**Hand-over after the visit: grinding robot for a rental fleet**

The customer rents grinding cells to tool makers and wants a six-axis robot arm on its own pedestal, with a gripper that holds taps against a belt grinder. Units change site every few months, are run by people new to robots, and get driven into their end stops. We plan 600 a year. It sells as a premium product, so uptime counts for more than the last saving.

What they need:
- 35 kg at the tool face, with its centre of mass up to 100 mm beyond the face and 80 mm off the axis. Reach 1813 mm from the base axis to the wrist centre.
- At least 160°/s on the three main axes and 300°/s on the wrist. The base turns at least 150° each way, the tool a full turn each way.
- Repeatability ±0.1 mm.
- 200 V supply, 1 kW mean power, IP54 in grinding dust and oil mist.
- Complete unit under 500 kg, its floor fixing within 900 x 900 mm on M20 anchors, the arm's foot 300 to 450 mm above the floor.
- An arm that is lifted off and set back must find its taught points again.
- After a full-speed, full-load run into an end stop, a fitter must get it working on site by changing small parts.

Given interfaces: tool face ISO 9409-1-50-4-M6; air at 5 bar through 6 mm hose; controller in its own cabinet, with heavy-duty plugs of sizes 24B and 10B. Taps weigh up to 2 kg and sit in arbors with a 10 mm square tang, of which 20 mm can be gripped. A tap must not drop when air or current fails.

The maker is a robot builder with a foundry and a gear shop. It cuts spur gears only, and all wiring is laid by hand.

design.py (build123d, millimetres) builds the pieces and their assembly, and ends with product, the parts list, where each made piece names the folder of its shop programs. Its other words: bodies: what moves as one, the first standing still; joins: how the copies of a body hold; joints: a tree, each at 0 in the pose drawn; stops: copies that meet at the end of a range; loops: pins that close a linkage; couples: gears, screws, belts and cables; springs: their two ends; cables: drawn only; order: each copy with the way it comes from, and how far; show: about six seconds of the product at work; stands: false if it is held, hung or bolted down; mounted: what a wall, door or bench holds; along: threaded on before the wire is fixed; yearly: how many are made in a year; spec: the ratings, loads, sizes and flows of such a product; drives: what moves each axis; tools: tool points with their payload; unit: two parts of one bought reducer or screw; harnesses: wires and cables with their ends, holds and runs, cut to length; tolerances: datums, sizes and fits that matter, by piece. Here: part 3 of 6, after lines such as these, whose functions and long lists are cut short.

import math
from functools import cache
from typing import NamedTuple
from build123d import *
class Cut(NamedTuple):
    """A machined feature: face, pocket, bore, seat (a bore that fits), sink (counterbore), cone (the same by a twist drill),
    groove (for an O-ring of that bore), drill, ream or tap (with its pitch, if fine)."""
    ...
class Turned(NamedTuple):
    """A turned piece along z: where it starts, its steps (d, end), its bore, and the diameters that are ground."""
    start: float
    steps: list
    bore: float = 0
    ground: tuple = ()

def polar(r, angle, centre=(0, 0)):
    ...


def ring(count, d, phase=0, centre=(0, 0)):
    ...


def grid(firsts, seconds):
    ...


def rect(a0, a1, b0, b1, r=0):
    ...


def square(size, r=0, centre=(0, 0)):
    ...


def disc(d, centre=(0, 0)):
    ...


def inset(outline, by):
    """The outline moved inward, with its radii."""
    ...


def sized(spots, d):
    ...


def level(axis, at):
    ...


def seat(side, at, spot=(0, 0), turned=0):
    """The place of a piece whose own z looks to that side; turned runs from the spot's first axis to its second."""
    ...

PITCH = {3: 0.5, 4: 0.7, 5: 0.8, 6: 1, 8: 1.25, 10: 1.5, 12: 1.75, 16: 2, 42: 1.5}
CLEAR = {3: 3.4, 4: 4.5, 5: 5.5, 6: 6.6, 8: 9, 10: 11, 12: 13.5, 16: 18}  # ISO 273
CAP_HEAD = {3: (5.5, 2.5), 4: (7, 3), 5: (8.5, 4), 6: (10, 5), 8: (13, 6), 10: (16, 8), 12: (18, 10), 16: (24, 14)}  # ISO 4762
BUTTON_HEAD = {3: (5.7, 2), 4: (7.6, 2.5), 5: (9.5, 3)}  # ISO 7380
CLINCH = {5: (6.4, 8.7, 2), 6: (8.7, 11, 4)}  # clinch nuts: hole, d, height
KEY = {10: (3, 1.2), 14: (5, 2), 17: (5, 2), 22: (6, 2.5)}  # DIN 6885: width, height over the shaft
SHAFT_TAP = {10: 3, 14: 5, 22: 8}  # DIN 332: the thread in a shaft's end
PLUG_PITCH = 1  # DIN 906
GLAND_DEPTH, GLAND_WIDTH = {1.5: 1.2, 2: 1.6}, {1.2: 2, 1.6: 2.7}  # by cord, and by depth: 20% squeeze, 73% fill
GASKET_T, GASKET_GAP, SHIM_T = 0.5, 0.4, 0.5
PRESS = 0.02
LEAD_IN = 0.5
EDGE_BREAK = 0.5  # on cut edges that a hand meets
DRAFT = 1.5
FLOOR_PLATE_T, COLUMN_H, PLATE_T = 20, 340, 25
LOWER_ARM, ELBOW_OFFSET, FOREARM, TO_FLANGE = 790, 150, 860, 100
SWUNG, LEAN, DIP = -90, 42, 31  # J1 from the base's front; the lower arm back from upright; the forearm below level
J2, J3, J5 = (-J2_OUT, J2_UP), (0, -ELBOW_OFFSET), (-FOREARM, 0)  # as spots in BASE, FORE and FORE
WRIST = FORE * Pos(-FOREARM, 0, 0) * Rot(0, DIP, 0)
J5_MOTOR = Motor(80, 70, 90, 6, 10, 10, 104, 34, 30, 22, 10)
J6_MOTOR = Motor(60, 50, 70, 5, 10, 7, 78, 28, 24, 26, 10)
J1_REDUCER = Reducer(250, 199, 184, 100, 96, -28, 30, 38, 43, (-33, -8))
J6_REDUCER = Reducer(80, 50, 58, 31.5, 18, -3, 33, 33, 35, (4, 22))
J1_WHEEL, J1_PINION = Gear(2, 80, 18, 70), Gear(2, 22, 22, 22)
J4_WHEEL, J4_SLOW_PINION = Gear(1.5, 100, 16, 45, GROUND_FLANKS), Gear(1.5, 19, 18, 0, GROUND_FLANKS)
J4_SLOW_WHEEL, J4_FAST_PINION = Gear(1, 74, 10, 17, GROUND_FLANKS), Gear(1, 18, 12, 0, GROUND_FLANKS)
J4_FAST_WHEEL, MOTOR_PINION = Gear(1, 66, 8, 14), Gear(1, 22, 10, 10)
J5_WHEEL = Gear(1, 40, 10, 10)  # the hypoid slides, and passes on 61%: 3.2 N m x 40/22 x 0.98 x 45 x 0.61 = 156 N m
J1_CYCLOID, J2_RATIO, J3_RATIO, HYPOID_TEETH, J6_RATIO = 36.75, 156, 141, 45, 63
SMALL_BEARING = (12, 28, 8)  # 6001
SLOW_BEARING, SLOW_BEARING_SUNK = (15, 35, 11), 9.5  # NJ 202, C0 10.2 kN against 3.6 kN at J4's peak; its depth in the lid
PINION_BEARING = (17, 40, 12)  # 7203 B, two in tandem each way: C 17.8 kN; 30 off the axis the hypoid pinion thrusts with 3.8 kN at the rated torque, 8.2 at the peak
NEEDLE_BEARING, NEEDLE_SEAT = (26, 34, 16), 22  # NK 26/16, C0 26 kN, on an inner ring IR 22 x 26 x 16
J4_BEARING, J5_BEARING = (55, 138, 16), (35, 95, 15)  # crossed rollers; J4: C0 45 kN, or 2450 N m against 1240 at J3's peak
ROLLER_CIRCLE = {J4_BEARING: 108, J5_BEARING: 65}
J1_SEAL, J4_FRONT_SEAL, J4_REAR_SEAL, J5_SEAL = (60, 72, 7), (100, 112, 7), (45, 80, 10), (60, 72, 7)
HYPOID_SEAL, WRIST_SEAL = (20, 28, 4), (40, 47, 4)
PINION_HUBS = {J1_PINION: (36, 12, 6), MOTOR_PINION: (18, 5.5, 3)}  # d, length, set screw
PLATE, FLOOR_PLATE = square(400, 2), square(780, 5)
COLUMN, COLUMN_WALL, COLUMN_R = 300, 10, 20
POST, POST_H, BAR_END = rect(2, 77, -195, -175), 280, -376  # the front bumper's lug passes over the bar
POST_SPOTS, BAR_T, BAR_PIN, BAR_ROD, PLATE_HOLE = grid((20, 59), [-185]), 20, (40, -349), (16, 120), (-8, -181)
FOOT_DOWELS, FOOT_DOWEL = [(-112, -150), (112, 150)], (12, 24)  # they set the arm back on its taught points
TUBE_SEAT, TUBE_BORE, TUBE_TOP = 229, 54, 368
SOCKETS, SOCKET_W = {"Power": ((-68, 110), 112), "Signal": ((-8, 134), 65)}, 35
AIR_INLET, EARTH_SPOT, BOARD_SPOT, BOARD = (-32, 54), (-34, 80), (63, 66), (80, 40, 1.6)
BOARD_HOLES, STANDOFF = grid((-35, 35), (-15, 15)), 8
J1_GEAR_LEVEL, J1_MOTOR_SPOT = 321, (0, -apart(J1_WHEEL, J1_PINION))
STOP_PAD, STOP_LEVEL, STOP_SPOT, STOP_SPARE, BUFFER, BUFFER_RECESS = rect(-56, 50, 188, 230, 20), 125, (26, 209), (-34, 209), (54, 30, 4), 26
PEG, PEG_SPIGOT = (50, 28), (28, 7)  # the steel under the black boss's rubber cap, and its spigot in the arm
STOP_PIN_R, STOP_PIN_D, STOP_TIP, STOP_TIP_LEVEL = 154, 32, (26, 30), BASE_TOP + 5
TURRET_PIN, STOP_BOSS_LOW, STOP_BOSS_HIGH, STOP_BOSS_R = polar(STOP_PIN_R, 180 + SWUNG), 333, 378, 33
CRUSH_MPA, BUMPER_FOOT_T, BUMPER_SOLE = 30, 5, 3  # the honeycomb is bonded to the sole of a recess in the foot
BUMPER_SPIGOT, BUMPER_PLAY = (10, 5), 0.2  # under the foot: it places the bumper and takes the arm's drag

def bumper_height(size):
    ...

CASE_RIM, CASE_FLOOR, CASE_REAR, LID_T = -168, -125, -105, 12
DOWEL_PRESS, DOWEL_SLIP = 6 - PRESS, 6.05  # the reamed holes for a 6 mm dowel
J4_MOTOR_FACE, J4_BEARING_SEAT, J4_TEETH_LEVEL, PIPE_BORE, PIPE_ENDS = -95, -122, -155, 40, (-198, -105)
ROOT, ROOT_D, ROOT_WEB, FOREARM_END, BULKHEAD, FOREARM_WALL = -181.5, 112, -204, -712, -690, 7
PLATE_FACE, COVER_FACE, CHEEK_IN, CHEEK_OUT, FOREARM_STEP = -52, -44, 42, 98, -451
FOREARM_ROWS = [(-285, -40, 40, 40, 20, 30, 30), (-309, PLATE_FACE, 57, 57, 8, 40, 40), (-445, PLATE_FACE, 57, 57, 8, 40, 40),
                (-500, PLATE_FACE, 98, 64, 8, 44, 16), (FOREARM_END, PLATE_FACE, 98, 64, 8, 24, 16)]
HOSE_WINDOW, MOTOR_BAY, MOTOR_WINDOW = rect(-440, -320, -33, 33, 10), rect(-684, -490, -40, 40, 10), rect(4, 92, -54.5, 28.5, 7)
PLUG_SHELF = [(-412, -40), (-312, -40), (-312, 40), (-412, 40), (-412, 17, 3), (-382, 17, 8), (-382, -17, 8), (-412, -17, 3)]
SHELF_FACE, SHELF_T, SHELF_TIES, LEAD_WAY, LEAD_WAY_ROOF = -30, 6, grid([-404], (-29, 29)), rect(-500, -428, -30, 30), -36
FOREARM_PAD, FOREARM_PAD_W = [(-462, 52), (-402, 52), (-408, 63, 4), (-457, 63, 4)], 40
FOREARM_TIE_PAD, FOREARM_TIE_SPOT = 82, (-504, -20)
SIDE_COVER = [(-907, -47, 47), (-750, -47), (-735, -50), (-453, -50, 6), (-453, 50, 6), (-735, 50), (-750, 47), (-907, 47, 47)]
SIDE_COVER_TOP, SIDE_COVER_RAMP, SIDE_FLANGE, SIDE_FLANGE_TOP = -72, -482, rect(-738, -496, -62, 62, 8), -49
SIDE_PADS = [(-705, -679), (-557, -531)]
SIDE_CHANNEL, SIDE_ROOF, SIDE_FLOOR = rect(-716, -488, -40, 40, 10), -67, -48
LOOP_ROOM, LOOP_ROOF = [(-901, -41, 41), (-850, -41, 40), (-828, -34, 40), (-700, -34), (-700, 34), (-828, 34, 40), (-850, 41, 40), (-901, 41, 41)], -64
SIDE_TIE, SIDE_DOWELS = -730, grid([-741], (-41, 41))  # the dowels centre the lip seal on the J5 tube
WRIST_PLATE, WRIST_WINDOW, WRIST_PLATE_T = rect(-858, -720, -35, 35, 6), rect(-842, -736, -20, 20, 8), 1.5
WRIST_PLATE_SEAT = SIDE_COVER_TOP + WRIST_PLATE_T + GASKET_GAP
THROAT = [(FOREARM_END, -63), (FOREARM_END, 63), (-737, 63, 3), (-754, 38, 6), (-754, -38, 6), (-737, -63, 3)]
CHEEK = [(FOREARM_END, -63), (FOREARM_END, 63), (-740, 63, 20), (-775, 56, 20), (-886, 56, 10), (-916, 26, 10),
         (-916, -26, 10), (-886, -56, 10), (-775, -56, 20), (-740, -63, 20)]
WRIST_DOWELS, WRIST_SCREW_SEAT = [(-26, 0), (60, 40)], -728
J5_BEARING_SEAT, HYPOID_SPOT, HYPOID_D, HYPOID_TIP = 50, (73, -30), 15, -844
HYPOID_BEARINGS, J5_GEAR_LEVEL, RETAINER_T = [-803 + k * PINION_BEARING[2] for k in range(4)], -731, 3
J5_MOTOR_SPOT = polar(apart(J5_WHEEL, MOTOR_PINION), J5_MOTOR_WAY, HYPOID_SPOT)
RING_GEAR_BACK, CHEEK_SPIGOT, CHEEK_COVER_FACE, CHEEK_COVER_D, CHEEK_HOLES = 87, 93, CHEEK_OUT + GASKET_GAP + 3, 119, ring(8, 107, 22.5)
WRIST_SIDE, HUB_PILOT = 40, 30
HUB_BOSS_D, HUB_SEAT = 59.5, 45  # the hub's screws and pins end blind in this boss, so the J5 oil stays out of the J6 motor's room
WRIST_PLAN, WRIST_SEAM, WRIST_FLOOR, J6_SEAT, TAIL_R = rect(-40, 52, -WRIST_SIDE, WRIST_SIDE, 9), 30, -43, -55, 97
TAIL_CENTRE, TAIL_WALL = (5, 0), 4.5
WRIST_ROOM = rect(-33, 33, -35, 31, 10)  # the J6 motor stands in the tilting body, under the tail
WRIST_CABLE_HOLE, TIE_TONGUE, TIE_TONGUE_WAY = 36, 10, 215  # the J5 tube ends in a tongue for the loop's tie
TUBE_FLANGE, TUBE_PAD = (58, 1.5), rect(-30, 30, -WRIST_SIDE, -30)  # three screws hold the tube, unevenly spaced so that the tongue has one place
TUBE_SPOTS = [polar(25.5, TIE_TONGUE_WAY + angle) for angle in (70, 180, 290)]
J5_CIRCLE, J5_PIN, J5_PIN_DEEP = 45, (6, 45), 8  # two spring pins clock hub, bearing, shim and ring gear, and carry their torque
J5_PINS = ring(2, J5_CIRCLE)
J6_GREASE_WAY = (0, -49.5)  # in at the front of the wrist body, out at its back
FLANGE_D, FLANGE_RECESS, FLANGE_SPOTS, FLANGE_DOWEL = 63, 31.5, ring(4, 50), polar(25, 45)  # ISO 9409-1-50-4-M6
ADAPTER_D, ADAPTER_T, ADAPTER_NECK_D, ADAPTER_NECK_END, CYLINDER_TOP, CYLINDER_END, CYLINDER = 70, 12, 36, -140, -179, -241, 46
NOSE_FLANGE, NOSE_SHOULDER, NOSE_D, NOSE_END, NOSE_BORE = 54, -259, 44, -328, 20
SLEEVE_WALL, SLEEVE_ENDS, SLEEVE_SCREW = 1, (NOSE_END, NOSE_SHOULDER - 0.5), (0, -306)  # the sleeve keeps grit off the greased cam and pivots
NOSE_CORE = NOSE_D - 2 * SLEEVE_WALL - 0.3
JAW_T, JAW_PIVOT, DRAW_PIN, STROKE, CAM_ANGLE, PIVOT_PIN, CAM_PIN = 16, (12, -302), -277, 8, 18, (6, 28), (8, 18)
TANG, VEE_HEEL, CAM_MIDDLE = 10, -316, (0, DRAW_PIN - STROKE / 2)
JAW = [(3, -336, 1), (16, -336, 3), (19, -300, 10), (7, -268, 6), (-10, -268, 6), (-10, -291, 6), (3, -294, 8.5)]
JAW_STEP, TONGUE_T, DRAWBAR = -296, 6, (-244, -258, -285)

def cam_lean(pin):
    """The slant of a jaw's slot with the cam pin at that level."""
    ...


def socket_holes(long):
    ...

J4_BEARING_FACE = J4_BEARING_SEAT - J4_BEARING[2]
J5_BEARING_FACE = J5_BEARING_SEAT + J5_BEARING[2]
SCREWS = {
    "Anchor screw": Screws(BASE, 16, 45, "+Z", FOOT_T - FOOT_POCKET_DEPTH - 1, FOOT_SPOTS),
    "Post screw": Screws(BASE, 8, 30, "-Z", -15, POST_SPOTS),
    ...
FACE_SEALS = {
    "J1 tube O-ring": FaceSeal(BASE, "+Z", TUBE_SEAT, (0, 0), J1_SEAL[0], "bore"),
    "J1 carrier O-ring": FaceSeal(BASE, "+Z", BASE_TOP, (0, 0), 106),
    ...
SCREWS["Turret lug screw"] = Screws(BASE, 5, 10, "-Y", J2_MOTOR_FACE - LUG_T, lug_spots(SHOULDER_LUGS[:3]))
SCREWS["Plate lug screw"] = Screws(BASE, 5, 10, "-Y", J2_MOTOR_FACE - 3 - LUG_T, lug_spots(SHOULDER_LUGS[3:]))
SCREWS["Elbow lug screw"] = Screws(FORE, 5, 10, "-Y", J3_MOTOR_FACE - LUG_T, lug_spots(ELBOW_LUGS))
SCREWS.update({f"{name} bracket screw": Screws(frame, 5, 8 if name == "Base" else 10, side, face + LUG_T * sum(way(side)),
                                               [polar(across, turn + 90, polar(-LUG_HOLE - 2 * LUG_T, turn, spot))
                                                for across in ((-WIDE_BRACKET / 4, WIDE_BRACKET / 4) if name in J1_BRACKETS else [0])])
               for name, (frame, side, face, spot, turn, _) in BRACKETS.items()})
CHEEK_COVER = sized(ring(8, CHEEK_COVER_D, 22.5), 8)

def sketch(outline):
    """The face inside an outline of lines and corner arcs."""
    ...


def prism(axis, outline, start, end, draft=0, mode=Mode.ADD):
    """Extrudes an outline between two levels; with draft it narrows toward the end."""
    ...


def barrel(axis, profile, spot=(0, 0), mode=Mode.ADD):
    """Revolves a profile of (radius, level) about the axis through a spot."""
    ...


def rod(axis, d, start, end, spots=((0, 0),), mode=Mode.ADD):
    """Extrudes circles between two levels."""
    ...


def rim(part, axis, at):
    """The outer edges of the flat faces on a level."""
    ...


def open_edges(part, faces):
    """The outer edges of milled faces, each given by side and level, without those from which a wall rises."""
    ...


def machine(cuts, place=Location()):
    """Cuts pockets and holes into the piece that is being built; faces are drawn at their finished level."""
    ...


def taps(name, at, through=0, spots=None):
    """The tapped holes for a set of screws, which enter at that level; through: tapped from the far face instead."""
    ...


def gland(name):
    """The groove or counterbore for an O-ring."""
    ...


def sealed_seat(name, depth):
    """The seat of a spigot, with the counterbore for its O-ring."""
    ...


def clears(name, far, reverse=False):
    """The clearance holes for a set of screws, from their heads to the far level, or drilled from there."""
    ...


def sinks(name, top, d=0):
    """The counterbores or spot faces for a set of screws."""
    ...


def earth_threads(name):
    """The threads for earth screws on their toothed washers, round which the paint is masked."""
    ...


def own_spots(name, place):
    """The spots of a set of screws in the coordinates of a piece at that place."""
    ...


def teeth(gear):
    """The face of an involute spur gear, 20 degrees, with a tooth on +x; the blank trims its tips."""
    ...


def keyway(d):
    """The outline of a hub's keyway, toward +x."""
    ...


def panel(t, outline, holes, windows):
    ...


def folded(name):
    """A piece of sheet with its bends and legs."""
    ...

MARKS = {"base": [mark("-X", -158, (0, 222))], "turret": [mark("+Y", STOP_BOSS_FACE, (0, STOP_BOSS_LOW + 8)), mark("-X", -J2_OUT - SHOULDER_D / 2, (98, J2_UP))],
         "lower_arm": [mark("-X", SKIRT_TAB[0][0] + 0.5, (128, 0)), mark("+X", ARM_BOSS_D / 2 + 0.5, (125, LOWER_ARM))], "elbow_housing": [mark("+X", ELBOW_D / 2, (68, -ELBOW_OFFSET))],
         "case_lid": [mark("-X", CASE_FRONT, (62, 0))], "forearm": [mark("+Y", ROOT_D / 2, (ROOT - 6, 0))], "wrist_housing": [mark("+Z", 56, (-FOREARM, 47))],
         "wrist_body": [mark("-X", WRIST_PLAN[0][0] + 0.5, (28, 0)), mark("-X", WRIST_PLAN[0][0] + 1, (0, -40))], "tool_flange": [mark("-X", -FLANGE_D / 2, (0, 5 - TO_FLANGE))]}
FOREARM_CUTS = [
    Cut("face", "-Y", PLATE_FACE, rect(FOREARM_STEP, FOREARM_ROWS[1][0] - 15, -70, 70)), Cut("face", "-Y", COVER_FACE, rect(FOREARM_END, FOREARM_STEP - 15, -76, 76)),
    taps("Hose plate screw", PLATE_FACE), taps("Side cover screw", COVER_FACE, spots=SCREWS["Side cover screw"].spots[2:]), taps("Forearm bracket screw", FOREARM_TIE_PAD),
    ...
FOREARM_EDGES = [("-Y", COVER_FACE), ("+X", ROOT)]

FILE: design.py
def forearm_beam(wall):
    """The forearm's box, with draft above and below; with a wall, the room in it, which leaves a thick land for the covers' screws."""
    sections, slope = [], math.tan(math.radians(DRAFT))
    for x, near, far, half, r_near, r_top, r_low in FOREARM_ROWS:
        near = max(near, -34) if wall else near
        outline = [(near, -half - near * slope, r_near), (0, -half), (far, -half + far * slope, r_low),
                   (far, half - far * slope, r_top), (0, half), (near, half + near * slope, r_near)]
        sections.append(level("X", x) * sketch(inset(outline, wall)))
    return loft(sections, ruled=True)


@cache
def forearm_skin():
    with BuildPart() as part:
        forearm_beam(0)
        rod("X", ROOT_D, ROOT, FOREARM_ROWS[1][0] + 1)
        for side in (-1, 1):
            prism("Y", FOREARM_PAD, 0, side * FOREARM_PAD_W / 2, DRAFT)
        prism("Z", [(-294, -58), (-310, PLATE_FACE + 1), (-310, -70), (-294, -70)], -40, 40, mode=Mode.SUBTRACT)
        prism("Y", rect(FOREARM_END - 1, FOREARM_STEP, -70, 70), COVER_FACE, -60, mode=Mode.SUBTRACT)
    return part.part


@cache
def forearm_room():
    with BuildPart() as part:
        forearm_beam(FOREARM_WALL)
        split(bisect_by=level("X", BULKHEAD))
        barrel("X", [(0, ROOT_WEB), (ROOT_D / 2 - 8, ROOT_WEB, 6), (ROOT_D / 2 - 8, -282, 10), (24, -312), (0, -312)])
        prism("Y", square(44, 10, FOREARM_TIE_SPOT), 98, FOREARM_TIE_PAD, 20, Mode.SUBTRACT)
        for window in (HOSE_WINDOW, MOTOR_BAY):
            prism("Y", window, -20, -60)
        prism("Y", LEAD_WAY, -20, LEAD_WAY_ROOF)
        prism("Y", PLUG_SHELF, SHELF_FACE, SHELF_FACE + SHELF_T, mode=Mode.SUBTRACT)
    return part.part


def make_forearm():
    with BuildPart() as part:
        add(forearm_skin())
        chamfer(open_edges(part.part, FOREARM_EDGES), EDGE_BREAK)
        add(forearm_room(), mode=Mode.SUBTRACT)
        machine(FOREARM_CUTS + MARKS["forearm"])
    return part.part

SIDE_COVER_CUTS = [
    Cut("face", "+Y", COVER_FACE, rect(-907, -453, -62, 62)), clears("Side cover screw", COVER_FACE, True),
    Cut("bore", "+Y", COVER_FACE, [J5], WRIST_SEAL[0] + 2, 7), Cut("seat", "+Y", COVER_FACE, [J5], WRIST_SEAL[1], WRIST_SEAL[2] + 0.5),
    Cut("pocket", "-Y", SIDE_COVER_TOP, inset(WRIST_PLATE, -0.7), depth=WRIST_PLATE_T + GASKET_GAP), sinks("Side cover screw", SIDE_COVER_TOP, 11),
    Cut("pocket", "+Y", COVER_FACE, rect(SIDE_TIE - 4, SIDE_TIE + 4, -11, 11, 3.5), depth=1.8), Cut("drill", "+Y", COVER_FACE, grid([SIDE_TIE], (-7, 7)), 5.5, 5),
    Cut("ream", "+Y", COVER_FACE, SIDE_DOWELS, DOWEL_SLIP, 7), taps("Wrist plate screw", WRIST_PLATE_SEAT), taps("Clip screw", SIDE_COVER_TOP)]
SIDE_COVER_EDGES = [("+Y", COVER_FACE)]


@cache
def side_cover_skin():
    with BuildPart() as part:
        prism("Y", SIDE_COVER, COVER_FACE, SIDE_COVER_TOP, 2)
        fillet(rim(part, "Y", SIDE_COVER_TOP), 2.5)
        prism("Z", [(SIDE_COVER_RAMP - 2, SIDE_COVER_TOP - 1), (-450, -54), (-450, SIDE_COVER_TOP - 1)], -60, 60, mode=Mode.SUBTRACT)
        prism("Y", SIDE_FLANGE, COVER_FACE, SIDE_FLANGE_TOP - 1, 3)
        for ends in SIDE_PADS:
            prism("Y", rect(*ends, -61, 61, 5), COVER_FACE, -60, 5)
    return part.part


@cache
def side_cover_room():
    with BuildPart() as part:
        prism("Y", SIDE_CHANNEL, COVER_FACE + 4, SIDE_ROOF, 2)
        prism("Y", LOOP_ROOM, SIDE_FLOOR, LOOP_ROOF)
        prism("Y", WRIST_WINDOW, SIDE_FLOOR, SIDE_COVER_TOP - 1)
    return part.part


def make_side_cover():
    with BuildPart() as part:
        add(side_cover_skin())
        chamfer(open_edges(part.part, SIDE_COVER_EDGES), EDGE_BREAK)
        add(side_cover_room(), mode=Mode.SUBTRACT)
        machine(SIDE_COVER_CUTS)
    return part.part


# ---------------------------------------------------------------- wrist
RING_NUT_LEVEL, RING_NUT_D, SPUR_FLOOR = HYPOID_BEARINGS[-1] + PINION_BEARING[2], 42, FOREARM_END - 27
WRIST_HOUSING_CUTS = [
    Cut("face", "+Y", CHEEK_OUT, CHEEK), Cut("seat", "+Y", CHEEK_OUT, [J5], J5_BEARING[1], CHEEK_OUT - J5_BEARING_SEAT),
    Cut("seat", "+Y", J5_BEARING_SEAT, [J5], J5_SEAL[1], 9), taps("Cheek cover screw", CHEEK_OUT),
    Cut("face", "-Y", COVER_FACE, THROAT), taps("Side cover screw", COVER_FACE, spots=SCREWS["Side cover screw"].spots[:2]),
    Cut("ream", "-Y", COVER_FACE, SIDE_DOWELS, DOWEL_PRESS, 10),
    taps("J5 bearing screw", J5_BEARING_SEAT, CHEEK_IN),
    Cut("face", "+X", FOREARM_END, rect(COVER_FACE, CHEEK_OUT, -63, 63)), Cut("seat", "+X", FOREARM_END, [J5_MOTOR_SPOT], J5_MOTOR.spigot, 4),
    Cut("sink", "+X", FOREARM_END, [J5_MOTOR_SPOT], 27, 22), Cut("bore", "+X", FOREARM_END, [HYPOID_SPOT], RING_NUT_D + 2, FOREARM_END - SPUR_FLOOR),
    Cut("ream", "+X", SPUR_FLOOR, [HYPOID_SPOT], HYPOID_SEAL[1], 93), Cut("seat", "+X", SPUR_FLOOR, [HYPOID_SPOT], PINION_BEARING[1], SPUR_FLOOR - HYPOID_BEARINGS[0] + SHIM_T),
    Cut("seat", "+X", SPUR_FLOOR, [HYPOID_SPOT], RING_NUT_D - PITCH[RING_NUT_D], 13), Cut("tap", "+X", SPUR_FLOOR, [HYPOID_SPOT], RING_NUT_D, 11), taps("J5 motor screw", FOREARM_END),
    clears("Wrist housing screw", FOREARM_END, True), Cut("ream", "+X", FOREARM_END, WRIST_DOWELS, DOWEL_SLIP, 7),
    sinks("Wrist housing screw", -756, 15), Cut("tap", "-X", -916, SCREWS["J5 oil plug"].spots, 8, 12, PLUG_PITCH)]


@cache
def wrist_housing_skin():
    with BuildPart() as part:
        for outline, end in ((THROAT, COVER_FACE), (CHEEK, CHEEK_OUT)):
            prism("Y", [(x + 10 * (x == FOREARM_END), *rest) for x, *rest in outline], CHEEK_IN, end, 1)
        split(bisect_by=level("X", FOREARM_END), keep=Keep.BOTTOM)
    return part.part


def make_wrist_housing():
    with BuildPart() as part:
        add(wrist_housing_skin())
        machine(WRIST_HOUSING_CUTS + MARKS["wrist_housing"])
    return part.part


WRIST_BODY_CUTS = [
    Cut("face", "+Z", WRIST_SEAM, WRIST_PLAN), Cut("pocket", "+Z", WRIST_SEAM, WRIST_ROOM, depth=WRIST_SEAM - WRIST_FLOOR), taps("Tail screw", WRIST_SEAM),
    Cut("face", "-Z", J6_SEAT, WRIST_PLAN), Cut("seat", "-Z", J6_SEAT, [(0, 0)], J6_MOTOR.spigot, 13), taps("J6 motor screw", WRIST_FLOOR, J6_SEAT), taps("J6 case screw", J6_SEAT),
    Cut("face", "+Y", HUB_SEAT, disc(HUB_BOSS_D)), Cut("seat", "+Y", HUB_SEAT, [(0, 0)], HUB_PILOT, 4),
    taps("Ring gear screw", HUB_SEAT)._replace(depth=9.3), Cut("ream", "+Y", HUB_SEAT, J5_PINS, J5_PIN[0], J5_PIN_DEEP + 0.5),
    gland("J5 hub O-ring"), gland("J6 motor O-ring"), gland("J6 case O-ring"), Cut("face", "-Y", -WRIST_SIDE, square(2 * WRIST_SEAM + 4)),
    *sealed_seat("J5 tube O-ring", 6), Cut("tap", "-Y", -WRIST_SIDE, TUBE_SPOTS, 3, WRIST_SIDE + WRIST_ROOM[0][1])]
WRIST_BODY_HOLES = [*(Cut("tap", side, face, [J6_GREASE_WAY], 5, 10) for side, face in (("+X", WRIST_PLAN[1][0]), ("-X", WRIST_PLAN[0][0]))),
                    *(Cut("drill", side, face, [J6_GREASE_WAY], 4.2, abs(face) - 20) for side, face in (("+X", WRIST_PLAN[1][0]), ("-X", WRIST_PLAN[0][0]))), *MARKS["wrist_body"]]


def wrist_block():
    """The wrist body as cast, with stock on the side of the J5 hub."""
    return prism("Z", [(x, y + 3 * (y > 0), r) for x, y, r in WRIST_PLAN], WRIST_SEAM, J6_SEAT, 1)


def make_wrist_body():
    with BuildPart() as part:
        wrist_block()
        prism("Y", square(200), WRIST_SIDE, 60, mode=Mode.SUBTRACT)
        rod("Y", HUB_BOSS_D, WRIST_SIDE, HUB_SEAT)
        prism("Z", TUBE_PAD, WRIST_SEAM, -WRIST_SEAM)
        machine(WRIST_BODY_CUTS + WRIST_BODY_HOLES)
    return part.part


def tail_shell(plan, radius):
    with BuildPart() as part:
        prism("Z", plan, WRIST_SEAM, TAIL_R + 2, 1)
        rod("Y", 2 * radius, -50, 50, [TAIL_CENTRE], Mode.INTERSECT)
        fillet(part.faces().sort_by(Axis.Z)[-1].outer_wire().edges(), 6)
    return part.part


WRIST_TAIL_CUTS = [Cut("face", "-Z", WRIST_SEAM, WRIST_PLAN), clears("Tail screw", WRIST_SEAM, True), sinks("Tail screw", TAIL_R - 5)]


def make_wrist_tail():
    with BuildPart() as part:
        add(tail_shell(WRIST_PLAN, TAIL_R))
        add(tail_shell(WRIST_ROOM, TAIL_R - TAIL_WALL), mode=Mode.SUBTRACT)
        machine(WRIST_TAIL_CUTS)
    return part.part


# ---------------------------------------------------------------- gears and turned pieces
def tip_d(gear):
    return gear.module * (gear.teeth + 2)


def blank(gear, pressed=0):
    return Turned(0, [(tip_d(gear), gear.width)], gear.bore - pressed, (gear.bore - pressed,))


def hubbed(gear):
    d, length, _ = PINION_HUBS[gear]
    return Turned(-length, [(d, 0), (tip_d(gear), gear.width)], gear.bore, (gear.bore,))


def hub_thread(gear):
    """For the set screw, a quarter turn from the key."""
    d, length, size = PINION_HUBS[gear]
    return [Cut("tap", "+Y", d / 2, [(0, -length / 2)], size, d / 2 - 2.5)]


JOURNAL, WHEEL_SEAT, SLIP = SMALL_BEARING[0] + 0.01, J4_FAST_WHEEL.bore + 0.03, 0.03
SLOW_JOURNAL, SLOW_SEAT = SLOW_BEARING[0] + 0.01, J4_SLOW_WHEEL.bore + 0.03
NEEDLE_JOURNAL, CHEEK_PILOT = NEEDLE_SEAT + PRESS, J5_BEARING[1] - 0.02  # the cheek cover centres in the housing's seat for the crossed rollers
SLOW_TEETH, SLOW_WHEEL, FAST_TEETH, FAST_WHEEL, GEAR_ROOM, KEY_LONG = 13, 2, 1, 33, CASE_FLOOR - CASE_RIM, 8  # from the case's rim
PIPE_STEPS = [(J4_WHEEL.bore - SLIP, -160), (J4_WHEEL.bore + 0.04, J4_BEARING_SEAT - 1), (J4_WHEEL.bore, PIPE_ENDS[1])]
TURNED = {
    "j1_tube": Turned(213, [(J1_SEAL[0] - SLIP, TUBE_SEAT), (94, TUBE_SEAT + 4), (J1_SEAL[0], TUBE_TOP)], TUBE_BORE, J1_SEAL[:1]),
    "stop_pin": Turned(STOP_TIP_LEVEL, [(STOP_TIP[0], STOP_TIP_LEVEL + STOP_TIP[1]), (STOP_PIN_D - 0.05, STOP_BOSS_HIGH)]),
    "stop_peg": Turned(-PEG_SPIGOT[1], [(PEG_SPIGOT[0] - SLIP, 0), PEG]),
    "j4_pipe": Turned(PIPE_ENDS[0], PIPE_STEPS, PIPE_BORE, tuple(d for d, _ in PIPE_STEPS)),
    "j5_tube": Turned(LOOP_ROOF + 2, [(WRIST_SEAL[0], -WRIST_SIDE - TUBE_FLANGE[1]), (TUBE_FLANGE[0], -WRIST_SIDE), (WRIST_SEAL[0] - SLIP, WRIST_ROOM[0][1])],
                      WRIST_CABLE_HOLE, WRIST_SEAL[:1]),
    "cheek_cover": Turned(RING_GEAR_BACK - NEEDLE_BEARING[2], [(NEEDLE_JOURNAL, RING_GEAR_BACK), (NEEDLE_BEARING[0] - 0.5, CHEEK_SPIGOT), (CHEEK_PILOT, CHEEK_OUT + GASKET_GAP),
                                                               (CHEEK_COVER_D, CHEEK_COVER_FACE)], ground=(NEEDLE_JOURNAL, CHEEK_PILOT)),
    "j1_wheel": blank(J1_WHEEL), "j1_pinion": hubbed(J1_PINION), "motor_pinion": hubbed(MOTOR_PINION),
    "j4_slow_wheel": blank(J4_SLOW_WHEEL), "j4_fast_wheel": blank(J4_FAST_WHEEL), "j5_wheel": blank(J5_WHEEL, PRESS),
    "j4_wheel": Turned(ROOT - J4_TEETH_LEVEL, [(J4_FRONT_SEAL[0], 0), (tip_d(J4_WHEEL), J4_WHEEL.width), (80, J4_BEARING_FACE - J4_TEETH_LEVEL), (J4_BEARING[0], 30)],
                       J4_WHEEL.bore, (J4_FRONT_SEAL[0], J4_BEARING[0], J4_WHEEL.bore)),
    "j4_slow_shaft": Turned(-SLOW_BEARING_SUNK, [(SLOW_JOURNAL, SLOW_BEARING[2] - SLOW_BEARING_SUNK), (SLOW_SEAT, SLOW_TEETH - 1), (23, SLOW_TEETH),
                                                 (tip_d(J4_SLOW_PINION), SLOW_TEETH + J4_SLOW_PINION.width), (20, GEAR_ROOM), (SLOW_JOURNAL, GEAR_ROOM + SLOW_BEARING[2])],
                            ground=(SLOW_JOURNAL, SLOW_SEAT)),
    "j4_fast_shaft": Turned(-8, [(JOURNAL, 0), (15, FAST_TEETH), (tip_d(J4_FAST_PINION), FAST_TEETH + J4_FAST_PINION.width), (15.4, FAST_WHEEL),
                                 (WHEEL_SEAT, GEAR_ROOM), (JOURNAL, GEAR_ROOM + 8)], ground=(JOURNAL, WHEEL_SEAT)),
    "j5_hub": Turned(HUB_SEAT - 3.5, [(HUB_PILOT - SLIP, HUB_SEAT), (J5_SEAL[0], J5_BEARING_SEAT), (J5_BEARING[0], J5_BEARING_SEAT + 7)], 20, (J5_SEAL[0], J5_BEARING[0])),
    "tool_flange": Turned(-TO_FLANGE, [(FLANGE_D, J6_SEAT - J6_REDUCER.output)], FLANGE_RECESS),
    "gripper_adapter": Turned(CYLINDER_TOP, [(66, ADAPTER_NECK_END), (ADAPTER_NECK_D, -TO_FLANGE - ADAPTER_T), (ADAPTER_D, -TO_FLANGE), (FLANGE_RECESS - SLIP, 5 - TO_FLANGE)]),
    "gripper_nose": Turned(NOSE_END, [(NOSE_CORE, NOSE_SHOULDER), (73, CYLINDER_END)], NOSE_BORE),
    "drawbar": Turned(DRAWBAR[2], [(NOSE_BORE - 0.2, DRAWBAR[0])]),
}


def edge_break(piece, k, beside):
    """The chamfer at the end of step k that looks toward the step beside it."""
    rise = (piece.steps[k][0] - (piece.steps[beside][0] if 0 <= beside < len(piece.steps) else 0)) / 2
    return LEAD_IN if rise > 0.9 else 0


def turned_profile(piece):
    """The outside of a turned piece as (radius, z), from its start to its end."""
    profile, start = [], piece.start
    for k, (d, end) in enumerate(piece.steps):
        first, last = edge_break(piece, k, k - 1), edge_break(piece, k, k + 1)
        profile += [(d / 2 - first, start)] * bool(first) + [(d / 2, start + first), (d / 2, end - last)] + [(d / 2 - last, end)] * bool(last)
        start = end
    return profile


def bore_profile(piece):
    r, start, end = piece.bore / 2, piece.start, piece.steps[-1][1]
    return [(r + LEAD_IN, end), (r, end - LEAD_IN), (r, start + LEAD_IN), (r + LEAD_IN, start)] if r else [(0, end), (0, start)]


def turned(name, cuts=(), gear=None, teeth_at=0, keyed=False):
    with BuildPart() as part:
        barrel("Z", turned_profile(TURNED[name]) + bore_profile(TURNED[name]))
        if gear:
            gaps = Face(Wire.make_circle(tip_d(gear)), [teeth(gear).outer_wire()])
            extrude(Pos(0, 0, teeth_at) * gaps, gear.width, dir=(0, 0, 1), mode=Mode.SUBTRACT)
        if keyed:
            prism("Z", keyway(gear.bore), TURNED[name].start, gear.width, mode=Mode.SUBTRACT)
        if cuts:
            machine(cuts)
    return part.part


def keyseat(start, d):
    """DIN 6885, 5 wide and 3 deep."""
    return [Cut("pocket", "+X", d / 2, rect(-2.5, 2.5, start + 0.5, start + 0.5 + KEY_LONG, 2.5), depth=3)]


def along_z(cut, at, side="+Z"):
    """A cut restated for a piece that is built along its own z."""
    return cut._replace(side=side, level=at)


STOP_PIN_THREAD = taps("Stop pin screw", STOP_PIN_R + STOP_PIN_D / 2)._replace(level=STOP_PIN_D / 2)
BUFFER_SEAT = STOP_LEVEL - SCREWS["Buffer screw"].level
STOP_PEG_CUTS = [Cut("sink", "+Z", PEG[1], [(0, 0)], BUFFER_RECESS, PEG[1] - BUFFER_SEAT), Cut("drill", "+Z", BUFFER_SEAT, [(0, 0)], CLEAR[12], BUFFER_SEAT + PEG_SPIGOT[1] + 1)]
J1_WHEEL_CUTS = [along_z(sinks("J1 gear screw", J1_GEAR_LEVEL + J1_WHEEL.width), J1_WHEEL.width),
                 Cut("drill", "+Z", J1_WHEEL.width, SCREWS["J1 gear screw"].spots, CLEAR[5], J1_WHEEL.width + 1)]
J4_WHEEL_CUTS = [along_z(clears("Forearm screw", ROOT + 15), ROOT - J4_TEETH_LEVEL, "-Z")]
J5_HUB_CUTS = [Cut(kind, "+Z", J5_BEARING_SEAT, spots, d, J5_BEARING_SEAT - HUB_SEAT + 1)
               for kind, spots, d in (("drill", SCREWS["Ring gear screw"].spots, CLEAR[5]), ("ream", J5_PINS, DOWEL_PRESS))]
J5_TUBE_CUTS = [Cut("pocket", "-Z", LOOP_ROOF + 2, outline, depth=SIDE_FLOOR - LOOP_ROOF - 2.5)
                for outline in (rect(-29, 29, TIE_TONGUE / 2, 23, 8.5), rect(-29, 29, -23, -TIE_TONGUE / 2, 8.5), rect(-22, WRIST_CABLE_HOLE / 2, -14, 14, 8.5))]
J5_TUBE_AT = WRIST * seat("+Y", 0, turned=TIE_TONGUE_WAY)
J5_TUBE_HOLES = [Cut("drill", "+X", WRIST_SEAL[0] / 2, [(0, SIDE_FLOOR - 4)], 5, 4), Cut("drill", "+Z", -WRIST_SIDE, own_spots("J5 tube screw", J5_TUBE_AT), CLEAR[3], 3)]
CHEEK_COVER_HOLES = [Cut("drill", "+Z", CHEEK_COVER_FACE, CHEEK_HOLES, CLEAR[4], 5)]
TOOL_FLANGE_CUTS = [sinks("Flange screw", -TO_FLANGE), clears("Flange screw", 10 - TO_FLANGE), Cut("tap", "-Z", -TO_FLANGE, FLANGE_SPOTS, 6, 10),
                    Cut("ream", "-Z", -TO_FLANGE, [FLANGE_DOWEL], 6, 6)]
ADAPTER_CUTS = [Cut("ream", "+Z", -TO_FLANGE, [FLANGE_DOWEL], DOWEL_SLIP, 7), clears("Adapter screw", -TO_FLANGE, True),
                Cut("drill", "-Z", CYLINDER_TOP, FLANGE_SPOTS, 12, 40), taps("Gripper screw", CYLINDER_TOP)]
PIVOTS, PIVOT_BORE = grid((-JAW_PIVOT[0], JAW_PIVOT[0]), JAW_PIVOT[1:]), PIVOT_PIN[0] + 0.05
NOSE_CUTS = [sinks("Gripper screw", NOSE_SHOULDER), clears("Gripper screw", CYLINDER_END, True), Cut("sink", "-Y", -NOSE_CORE / 2, PIVOTS, 9, (NOSE_CORE - PIVOT_PIN[1]) / 2),
             Cut("ream", "-Y", -PIVOT_PIN[1] / 2, PIVOTS, DOWEL_PRESS, 35), Cut("drill", "-Y", -NOSE_CORE / 2, [(0, DRAW_PIN)], CAM_PIN[0] + 1, NOSE_D), taps("Sleeve screw", -NOSE_CORE / 2),
             *(Cut("pocket", side, sense * NOSE_CORE / 2, rect(-JAW_T / 2 - 0.1, JAW_T / 2 + 0.1, NOSE_END - 10, NOSE_SHOULDER - 2, 5.5), depth=NOSE_CORE / 2 - 5)
               for side, sense in (("-X", -1), ("+X", 1)))]
DRAWBAR_CUTS = [Cut("tap", "+Z", DRAWBAR[0], [(0, 0)], 8, 10),
                *(Cut("pocket", side, sense * NOSE_BORE / 2, rect(-18, 18, DRAWBAR[2] - 8, DRAWBAR[1], 6.5), depth=(NOSE_BORE - TONGUE_T) / 2) for side, sense in (("-Y", -1), ("+Y", 1))),
                Cut("ream", "-Y", -TONGUE_T / 2, [(0, DRAW_PIN)], CAM_PIN[0] - PRESS, TONGUE_T + 1)]
CAM_WAY = polar(1, cam_lean(DRAW_PIN) - 90)
CAM_SLOT = [(*polar(across, CAM_ANGLE, polar(along, CAM_ANGLE - 90, CAM_MIDDLE)), r) for along, across, r in rect(-8.5, 8.5, -4.08, 4.08, 4.08)]
JAW_CUTS = [Cut("pocket", "-Y", -JAW_T / 2, rect(-18, 28, JAW_STEP, -260, 6.5), depth=(JAW_T + TONGUE_T) / 2 + 0.1),
            Cut("pocket", "-Y", TONGUE_T / 2 + 0.1, CAM_SLOT, depth=(JAW_T - TONGUE_T) / 2 + 0.5), Cut("ream", "-Y", -JAW_T / 2, [JAW_PIVOT], PIVOT_BORE, JAW_T + 0.5)]


def make_j1_tube():
    return turned("j1_tube", [clears("J1 tube screw", TUBE_SEAT)])


def make_stop_pin():
    return turned("stop_pin", [STOP_PIN_THREAD])


def make_stop_peg():
    return turned("stop_peg", STOP_PEG_CUTS)


def make_j1_wheel():
    return turned("j1_wheel", J1_WHEEL_CUTS, J1_WHEEL)


def make_j1_pinion():
    return turned("j1_pinion", hub_thread(J1_PINION), J1_PINION, keyed=True)


def make_motor_pinion():
    return turned("motor_pinion", hub_thread(MOTOR_PINION), MOTOR_PINION, keyed=True)


def make_j4_wheel():
    return turned("j4_wheel", J4_WHEEL_CUTS, J4_WHEEL)


def make_j4_slow_shaft():
    return turned("j4_slow_shaft", keyseat(SLOW_WHEEL, SLOW_SEAT), J4_SLOW_PINION, SLOW_TEETH)


def make_j4_slow_wheel():
    return turned("j4_slow_wheel", gear=J4_SLOW_WHEEL, keyed=True)


def make_j4_fast_shaft():
    return turned("j4_fast_shaft", keyseat(FAST_WHEEL, WHEEL_SEAT), J4_FAST_PINION, FAST_TEETH)


def make_j4_fast_wheel():
    return turned("j4_fast_wheel", gear=J4_FAST_WHEEL, keyed=True)


def make_j4_pipe():
    return turned("j4_pipe")


def make_j5_wheel():
    return turned("j5_wheel", gear=J5_WHEEL, keyed=True)


def make_j5_tube():
    return turned("j5_tube", J5_TUBE_CUTS + J5_TUBE_HOLES)


def make_j5_hub():
    return turned("j5_hub", J5_HUB_CUTS)


def trim(outline, start, end):
    """Mills a round collar to an outline."""
    extrude(level("Z", start) * Face(Wire.make_circle(100), [sketch(outline).outer_wire()]), end - start, dir=(0, 0, 1), mode=Mode.SUBTRACT)


def make_cheek_cover():
    with BuildPart() as part:
        add(turned("cheek_cover", CHEEK_COVER_HOLES))
        trim(CHEEK_COVER, CHEEK_OUT, CHEEK_COVER_FACE)
    return part.part


def make_tool_flange():
    return turned("tool_flange", TOOL_FLANGE_CUTS + MARKS["tool_flange"])


# ---------------------------------------------------------------- gripper
def make_gripper_adapter():
    with BuildPart() as part:
        add(turned("gripper_adapter", ADAPTER_CUTS))
        trim(square(CYLINDER, 5), CYLINDER_TOP, ADAPTER_NECK_END)
    return part.part


def make_gripper_nose():
    with BuildPart() as part:
        add(turned("gripper_nose", NOSE_CUTS))
        trim(square(NOSE_FLANGE, 5), NOSE_SHOULDER, CYLINDER_END)
    return part.part


SLEEVE_HOLE = clears("Sleeve screw", 2 * SLEEVE_WALL - NOSE_D / 2)


def make_nose_sleeve():
    with BuildPart() as part:
        barrel("Z", rect(NOSE_D / 2 - SLEEVE_WALL, NOSE_D / 2, *SLEEVE_ENDS))
        machine([SLEEVE_HOLE])
    return part.part


def make_drawbar():
    return turned("drawbar", DRAWBAR_CUTS)


def vee_line():
    """The bottom of a jaw's vee, from beyond its tip to where it runs out."""
    return [Vector(TANG / math.sqrt(2), 0, z) for z in (JAW[0][1] - 8, VEE_HEEL + 4.5)]


def make_jaw():
    (start, finish), wide = vee_line(), TANG / 2 + 1
    with BuildPart() as part:
        prism("Y", JAW, -JAW_T / 2, JAW_T / 2)
        extrude(Pos(start) * sketch([(0, 0), (-wide, wide), (-wide, -wide)]), (finish - start).length, dir=(finish - start).normalized(), mode=Mode.SUBTRACT)
        barrel("X", [(0, finish.X + 0.03), (wide, finish.X + 0.03 - wide), (0, finish.X + 0.03 - wide)], (0, finish.Z), Mode.SUBTRACT)
        machine(JAW_CUTS)
    return part.part


# ---------------------------------------------------------------- stand
MOUNTING_PLATE_CUTS = [sinks("Post screw", -PLATE_T), clears("Post screw", 0), taps("Anchor screw", 0, -PLATE_T),
                       Cut("ream", "+Z", 0, FOOT_DOWELS, FOOT_DOWEL[0] - PRESS, 14), Cut("drill", "+Z", 0, [PLATE_HOLE], 8, 12), earth_threads("Stand earth screw")]
POST_CUTS = [taps("Post screw", 0), taps("Bar screw", POST_H)]
BAR_CUTS = [sinks("Bar screw", POST_H + BAR_T), clears("Bar screw", POST_H), Cut("ream", "+Z", POST_H + BAR_T, [BAR_PIN], BAR_ROD[0] + 0.05, BAR_T + 1),
            Cut("tap", "-Y", BAR_END, SCREWS["Bar set screw"].spots, 8, BAR_PIN[1] - BAR_END - 4)]


def slab(outline, start, end, cuts):
    with BuildPart() as part:
        prism("Z", outline, start, end)
        machine(cuts)
    return part.part


def make_floor_plate():
    with BuildPart() as part:
        add(folded("floor_plate"))
        chamfer(part.faces().sort_by(Axis.Z)[-1].edges(), EDGE_BREAK)
    return part.part


def make_column():
    """Square tube, EN 10219."""
    with BuildPart() as part:
        prism("Z", square(COLUMN, COLUMN_R), 0, COLUMN_H)
        prism("Z", square(COLUMN - 2 * COLUMN_WALL, COLUMN_R - COLUMN_WALL), 0, COLUMN_H, mode=Mode.SUBTRACT)
    return part.part


def make_mounting_plate():
    with BuildPart() as part:
        prism("Z", PLATE, -PLATE_T, 0)
        chamfer(rim(part, "Z", 0) + rim(part, "Z", -PLATE_T), EDGE_BREAK)
        machine(MOUNTING_PLATE_CUTS)
    return part.part


def make_post():
    return slab(POST, 0, POST_H, POST_CUTS)


def make_bar():
    return slab(rect(POST[0][0], POST[1][0], BAR_END, POST[2][1]), POST_H, POST_H + BAR_T, BAR_CUTS)


# ---------------------------------------------------------------- sheet metal and board
def make_connector_plate():
    return folded("connector_plate")


def make_back_plate():
    return folded("back_plate")


def make_outrigger():
    return folded("outrigger")


def make_short_lug():
    return folded("short_lug")


def make_long_lug():
    return folded("long_lug")


def make_short_bracket():
    return folded("short_bracket")


def make_long_bracket():
    return folded("long_bracket")


def make_base_bracket():
    return folded("base_bracket")


def make_turret_bracket():
    return folded("turret_bracket")


def make_arm_cover():
    return folded("arm_cover")


def make_cable_guard():
    return folded("cable_guard")


def make_box_hood():
    return folded("box_hood")


def make_box_floor():
    return folded("box_floor")


def make_side_panel():
    return folded("side_panel")


def make_valve_plate():
    return folded("valve_plate")


def make_hose_plate():
    return folded("hose_plate")


def make_wrist_plate():
    return folded("wrist_plate")


def make_retainer_plate():
    return folded("retainer_plate")


def make_cheek_gasket():
    return folded("cheek_gasket")


def make_lid_gasket():
    return folded("lid_gasket")


def make_connector_gasket():
    return folded("connector_gasket")


def make_hose_gasket():
    return folded("hose_gasket")


def make_side_gasket():
    return folded("side_gasket")


def make_wrist_gasket():
    return folded("wrist_gasket")


def make_dust_disc():
    return folded("dust_disc")


def make_gear_shim():
    return folded("gear_shim")


def make_battery_board():
    return panel(BOARD[2], rect(-BOARD[0] / 2, BOARD[0] / 2, -BOARD[1] / 2, BOARD[1] / 2), sized(BOARD_HOLES, 3.2), ())


# ---------------------------------------------------------------- bought: motors. The shaft points to +z, the sockets to +x.
def octagon(size):
    return sized(ring(8, size / math.cos(math.pi / 8), 22.5), 3)


def keyed_shaft(d, start, end, mode=Mode.ADD):
    rod("Z", d, start, end, mode=mode)
    prism("Z", rect(0, d / 2 + KEY[d][1], -KEY[d][0] / 2, KEY[d][0] / 2), start, end, mode=mode)


def power_socket(motor):
    """The mouth of the socket for phases and brake. The J6 motor has a potted outlet for its leads instead, beside the J5 axis."""
    return (motor.square / 2, 0, WRIST_FLOOR - 12) if motor is J6_MOTOR else (motor.square / 2 + 1, 0, 22 - motor.stator)


def angled_socket(motor):
    """The mouth of the J1 motor's socket, which looks to -y, along the shoulder cover's wall."""
    return (motor.square / 2 + 22, -22, 22 - motor.stator)


def encoder_socket(motor):
    return (0.36 * motor.square + 5, 0, -motor.stator - motor.brake - motor.encoder / 2)

def socket_boss(mouth, d):
    x, *spot = mouth
    rod("X", d, x - 9, x, [spot])
    rod("X", d - 3, x - 2, x, [spot], Mode.SUBTRACT)


@cache
def stator(motor, angled=False):
    with BuildPart() as part:
        prism("Z", square(motor.square, motor.screw), -motor.flange, 0)
        prism("Z", octagon(motor.square - 2), -motor.stator, -motor.flange)
        barrel("Z", [(0, 0), (motor.spigot / 2 - 0.01, 0), (motor.spigot / 2 - 0.01, 6, 0.5), (0, 6)])
        if motor is J6_MOTOR:
            x, _, z = power_socket(motor)
            prism("X", rect(-13, 13, z - 7, z + 7, 3), x - 6, x)
        elif angled:
            x, y, z = angled_socket(motor)
            prism("X", square(26, 4, (0, z)), x - 24, x + 13)
            barrel("Y", [(0, 0), (12, 0), (12, y), (10, y), (10, y + 2), (0, y + 2)], (x, z))
        else:
            socket_boss(power_socket(motor), 0.3 * motor.square)
        rod("Z", motor.shaft + 4.1, -motor.stator, 6, mode=Mode.SUBTRACT)
        rod("Z", 0.6 * motor.square + 1, 8 - motor.stator, -motor.flange, mode=Mode.SUBTRACT)
        rod("Z", CLEAR[motor.screw], -motor.flange, 0, ring(4, motor.circle, 45), Mode.SUBTRACT)
    return part.part


@cache
def rotor(motor):
    """Shaft, magnet core, brake disc and code disc."""
    brake_end = -motor.stator - motor.brake
    with BuildPart() as part:
        rod("Z", motor.shaft + 4, brake_end - 8, 6)
        rod("Z", motor.shaft, 6, motor.reach - motor.keyed)
        keyed_shaft(motor.shaft, motor.reach - motor.keyed, motor.reach)
        rod("Z", SHAFT_TAP[motor.shaft], motor.reach - 2.5 * SHAFT_TAP[motor.shaft], motor.reach, mode=Mode.SUBTRACT)
        rod("Z", 0.6 * motor.square, 8.1 - motor.stator, -motor.flange - 0.1)
        rod("Z", 0.7 * motor.square, -motor.stator - 9, -motor.stator - 5)
        rod("Z", 0.45 * motor.square, brake_end - 8, brake_end - 6)
    return part.part


@cache
def brake(motor):
    with BuildPart() as part:
        prism("Z", octagon(motor.square - 4), -motor.stator - motor.brake, -motor.stator)
        rod("Z", motor.shaft + 5, -motor.stator - motor.brake, -motor.stator, mode=Mode.SUBTRACT)
        rod("Z", 0.7 * motor.square + 2, -motor.stator - 9.2, -motor.stator - 4.8, mode=Mode.SUBTRACT)
    return part.part


@cache
def encoder(motor):
    start, r = -motor.stator - motor.brake, 0.36 * motor.square
    with BuildPart() as part:
        barrel("Z", [(0, start), (r, start), (r, start - motor.encoder, 4), (0, start - motor.encoder)])
        if motor is not J6_MOTOR:
            socket_boss(encoder_socket(motor), 14)
        rod("Z", 0.5 * motor.square, start - 12, start, mode=Mode.SUBTRACT)
    return part.part


# ---------------------------------------------------------------- bought: reducers, bearings, seals
O_RING, O_RING_LEVEL = 2.5, -7


def carrier_profile(reducer, gap=0):
    """The carrier with the ridge that its two angular-contact bearings hold."""
    back, front, ridge = reducer.spigot_d / 2 - 8 + gap, reducer.carrier_d / 2 + gap, reducer.carrier_d / 2 + 2 + gap
    return [(0, reducer.back), (back, reducer.back), (back, 3 - gap), (ridge, 3 - gap), (ridge, reducer.flange - 7 + gap),
            (front, reducer.flange - 7 + gap), (front, reducer.output), (0, reducer.output)]


def reducer_case(reducer, place, screws):
    s = SCREWS[screws]
    with BuildPart() as part:
        rod("Z", reducer.flange_d, 0, reducer.flange)
        rod("Z", reducer.spigot_d - (0.02 if reducer is J6_REDUCER else 0.06), reducer.back, reducer.front)
        barrel("Z", carrier_profile(reducer, 0.05), mode=Mode.SUBTRACT)
        rod("Z", CLEAR[s.d], 0, reducer.flange, own_spots(screws, place), Mode.SUBTRACT)
        if reducer is J6_REDUCER:
            rod("Z", 8, J6_SEAT - s.level, reducer.flange, own_spots(screws, place), Mode.SUBTRACT)
        else:
            barrel("Z", rect(reducer.spigot_d / 2 - 2, reducer.spigot_d / 2, O_RING_LEVEL - 1.7, O_RING_LEVEL + 1.7), mode=Mode.SUBTRACT)
    return part.part


def reducer_carrier(reducer, place, screws):
    s = SCREWS[screws]
    with BuildPart() as part:
        barrel("Z", carrier_profile(reducer))
        rod("Z", reducer.pilot_d - 0.02, reducer.output, reducer.output + 4)
        rod("Z", reducer.input_d + 0.2, reducer.back, reducer.input[1] + 0.1, mode=Mode.SUBTRACT)
        rod("Z", s.d, reducer.output - 2 * s.d, reducer.output, own_spots(screws, place), Mode.SUBTRACT)
        if reducer is J1_REDUCER:
            rod("Z", reducer.input_d + 8.2, reducer.input[1] - 8.1, reducer.input[1] + 0.1, mode=Mode.SUBTRACT)
            rod("Z", 71, reducer.back, reducer.output + 4, mode=Mode.SUBTRACT)
    return part.part


def input_gear(reducer, motor):
    """Keyed on the motor's shaft, and screwed against its end."""
    d = SHAFT_TAP[motor.shaft]
    with BuildPart() as part:
        rod("Z", reducer.input_d, *reducer.input)
        keyed_shaft(motor.shaft, reducer.input[0], reducer.input[0] + motor.keyed, Mode.SUBTRACT)
        rod("Z", CLEAR[d], *reducer.input, mode=Mode.SUBTRACT)
        rod("Z", CAP_HEAD[d][0] + 1, reducer.input[1] - d - 0.5, reducer.input[1], mode=Mode.SUBTRACT)
    return part.part


def centre_sleeve(place):
    """The hollow input of the J1 reducer, which carries the centre gear."""
    top, low = J1_REDUCER.input
    with BuildPart() as part:
        rod("Z", J1_REDUCER.input_d, top, low)
        rod("Z", J1_REDUCER.input_d + 8, low - 8, low)
        rod("Z", J1_WHEEL.bore - 0.02, top - 6, top)
        rod("Z", 63, top - 6, low, mode=Mode.SUBTRACT)
        rod("Z", 5, top, top + 10, own_spots("J1 gear screw", place), Mode.SUBTRACT)
    return part.part


@cache
def sleeve(bore, d, length):
    with BuildPart() as part:
        barrel("Z", rect(bore / 2, d / 2, 0, length))
    return part.part


def roller_ring(size, place, screws, outer):
    (bore, d, width), s = size, SCREWS[screws]
    edge, race = (d / 2, ROLLER_CIRCLE[size] / 2 - 1.95) if outer else (bore / 2, ROLLER_CIRCLE[size] / 2 - 2)
    with BuildPart() as part:
        barrel("Z", [(edge, 0), (race, 0), (race, width / 2 - 4), (race + 4, width / 2), (race, width / 2 + 4), (race, width), (edge, width)])
        rod("Z", CLEAR[s.d], 0, width, own_spots(screws, place), Mode.SUBTRACT)
        if outer:
            head = (place.inverse() * s.frame * seat(s.side, s.level)).position.Z
            rod("Z", CAP_HEAD[s.d][0] + 1, head, width, own_spots(screws, place), Mode.SUBTRACT)
        elif size is J5_BEARING:
            rod("Z", J5_PIN[0], 0, width, ring(2, J5_CIRCLE, DIP), Mode.SUBTRACT)
    return part.part


def lip_seal(bore, d, width):
    """DIN 3760, at its nominal sizes: the rubber of rim and lip is some tenths oversize"""
    r, outside, wall = bore / 2, d / 2, min(1.5, (d - bore) / 8)
    with BuildPart() as part:
        barrel("Z", [(r + wall, 0), (outside, 0), (outside, width), (outside - wall, width), (outside - wall, 1.5), (r + 2 * wall, 1.5), (r + wall, width - 1), (r, width - 1), (r, width - 2.5)])
    return part.part


def o_ring(bore, cord):
    with BuildPart() as part:
        Torus((bore + cord) / 2, cord / 2)
    return part.part


def face_seal(name):
    seal = FACE_SEALS[name]
    return seal.frame * seat(seal.side, seal.level, seal.spot) * Pos(0, 0, seal.cord / 2 - GLAND_DEPTH[seal.cord]) * o_ring(seal.bore, seal.cord)


def hypoid_wheel():
    back, crest, bore = RING_GEAR_BACK, HYPOID_SPOT[0] + HYPOID_D / 2 + 0.1, NEEDLE_BEARING[0] / 2 + 1
    tooth = [polar(32, 0), polar(46, 12), polar(46, 16), polar(32, 4)]
    with BuildPart() as part:
        barrel("Z", [(bore, J5_BEARING_FACE - 6), (J5_BEARING[0] / 2, J5_BEARING_FACE - 6), (J5_BEARING[0] / 2, J5_BEARING_FACE + SHIM_T), (27, J5_BEARING_FACE + SHIM_T),
                     (27, crest + 2), (46.5, crest + 2), (46.5, back), (bore, back)])
        rod("Z", NEEDLE_BEARING[1] - PRESS, back - NEEDLE_BEARING[2], back, mode=Mode.SUBTRACT)
        extrude([Pos(0, 0, crest) * Rot(0, 0, 360 * k / HYPOID_TEETH) * sketch(tooth) for k in range(HYPOID_TEETH)], 2, dir=(0, 0, 1))
        rod("Z", CLEAR[5], J5_BEARING_FACE, back, SCREWS["Ring gear screw"].spots, Mode.SUBTRACT)
        rod("Z", J5_PIN[0], J5_BEARING_FACE, HUB_SEAT - J5_PIN_DEEP + J5_PIN[1] + 0.5, J5_PINS, Mode.SUBTRACT)
    return part.part


def small_key():
    width, high = KEY[J5_WHEEL.bore]
    with BuildPart() as part:
        prism("Z", square(width, centre=(J5_WHEEL.bore / 2 + high - width / 2, 0)), J5_GEAR_LEVEL + 1, J5_GEAR_LEVEL + 1 + KEY_LONG)
    return part.part


def hypoid_pinion():
    collar = HYPOID_BEARINGS[0] - 14
    with BuildPart() as part:
        rod("Z", HYPOID_D, HYPOID_TIP, collar)
        rod("Z", HYPOID_SEAL[0], collar, HYPOID_BEARINGS[0])
        rod("Z", PINION_BEARING[0], HYPOID_BEARINGS[0], J5_GEAR_LEVEL)
        rod("Z", J5_WHEEL.bore, J5_GEAR_LEVEL, J5_GEAR_LEVEL + J5_WHEEL.width)
        add(small_key(), mode=Mode.SUBTRACT)
    return part.part


def shaft_nut():
    """DIN 981 KM 3."""
    with BuildPart() as part:
        barrel("Z", [(PINION_BEARING[0] / 2, 0), (12, 0), (14, 1.5), (14, 5), (PINION_BEARING[0] / 2, 5)])
        for spot in ring(4, 28):
            prism("Z", square(4, centre=spot), 0, 5, mode=Mode.SUBTRACT)
    return part.part


def ring_nut():
    with BuildPart() as part:
        barrel("Z", [(16.5, 0), (19.7, 0), (19.7, 8), (RING_NUT_D / 2, 8), (RING_NUT_D / 2, 15), (16.5, 15)])
        prism("Z", rect(-22, 22, -2, 2), 13, 15, mode=Mode.SUBTRACT)
    return part.part


# ---------------------------------------------------------------- bought: small parts
@cache
def screw(norm, d, length):
    shank = [(d / 2, 0), (d / 2, 0.6 - length), (d / 2 - 0.6, -length), (0, -length)]
    if norm == "ISO4762":
        (head, key), top = CAP_HEAD[d], d
        profile = [(0, d), (0.45 * head, d), (head / 2, 0.9 * d), (head / 2, 0)]
    elif norm == "ISO7380":
        (head, key), top = BUTTON_HEAD[d], 0.55 * d
        profile = [(0, top), (0.21 * head, top), (0.38 * head, 0.7 * top), (head / 2, 0.2 * top), (head / 2, 0)]
    else:
        key, top, profile = d / 2, 0, [(0, 0)]
    with BuildPart() as part:
        barrel("Z", profile + shank)
        prism("Z", ring(6, key / math.cos(math.pi / 6)), top, top - 0.45 * d, mode=Mode.SUBTRACT)
    return part.part


def screws(name):
    s = SCREWS[name]
    return [s.frame * seat(s.side, s.level, spot) * screw(s.norm, s.d, s.length) for spot in s.spots]


def set_screw(gear):
    d, length, size = PINION_HUBS[gear]
    long = 2 * ((d - gear.bore) // 4)
    return seat("+Y", gear.bore / 2 + long, (0, -length / 2)) * screw("ISO4026", size, long)


@cache
def dowel(d, length):
    with BuildPart() as part:
        rod("Z", d, 0, length)
        chamfer(part.edges().filter_by(GeomType.CIRCLE), 0.4)
    return part.part


@cache
def shaft_key():
    with BuildPart() as part:
        prism("X", keyseat(0, 0)[0].spots, -3, 2)
    return part.part


@cache
def clinch_nut(size):
    hole, d, high = CLINCH[size]
    with BuildPart() as part:
        barrel("Z", [(size / 2, -0.9), (hole / 2, -0.9), (hole / 2, 0), (d / 2, 0), (d / 2, high), (size / 2, high)])
    return part.part


def eye_bolt():
    """DIN 580 M8."""
    with BuildPart() as part:
        barrel("Z", [(0, -13), (4, -13), (4, 0), (10, 0), (10, 3), (6, 7), (0, 7)])
        with Locations(Pos(0, 0, 19) * Rot(90, 0, 0)):
            Torus(14, 4)
    return part.part


def buffer(bore=13, bearing=BUFFER_SEAT):
    """A rubber buffer, or with the peg's sizes the cap over it."""
    d, high, edge = BUFFER
    with BuildPart() as part:
        barrel("Z", [(bore / 2, 0), (d / 2, 0), (d / 2, high, edge), (BUFFER_RECESS / 2, high), (BUFFER_RECESS / 2, bearing), (bore / 2, bearing)])
    return part.part


def bumper(size):
    r, deep = (BUMPER_SPIGOT[0] - BUMPER_PLAY) / 2, BUMPER_SPIGOT[1]
    with BuildPart() as part:
        prism("Z", rect(*size.foot, -size.wide / 2, size.wide / 2, 2), 0, BUMPER_FOOT_T)
        prism("Z", rect(-size.long / 2, size.long / 2, -size.wide / 2, size.wide / 2, 2), BUMPER_FOOT_T, bumper_height(size))
        barrel("Z", [(0, -deep), (r - 1, -deep), (r, 1 - deep), (r, 0), (0, 0)])
        rod("Z", CLEAR[5], 0, BUMPER_FOOT_T, size.holes, Mode.SUBTRACT)
    return part.part


def sight_glass():
    with BuildPart() as part:
        barrel("Z", [(0, -8), (6, -8), (6, 0), (10, 0), (10, 4, 1), (4, 4), (4, 3), (0, 3)])
    return part.part


def base_socket(name):
    long = SOCKETS[name][1]
    cut_out = rect(-SOCKET_W / 2, SOCKET_W / 2, -long / 2, long / 2, 3)
    with BuildPart() as part:
        prism("Z", rect(-SOCKET_W / 2 - 4, SOCKET_W / 2 + 4, -long / 2 - 14, long / 2 + 14, 4), 0, 4)
        prism("Z", inset(cut_out, 0.3), -18, 24)
        prism("Z", inset(cut_out, 3), 10, 24, mode=Mode.SUBTRACT)
        rod("Z", CLEAR[4], 0, 4, socket_holes(long), Mode.SUBTRACT)
    return part.part


CELL_SPOTS = grid((-18, 18), (-18, 18))
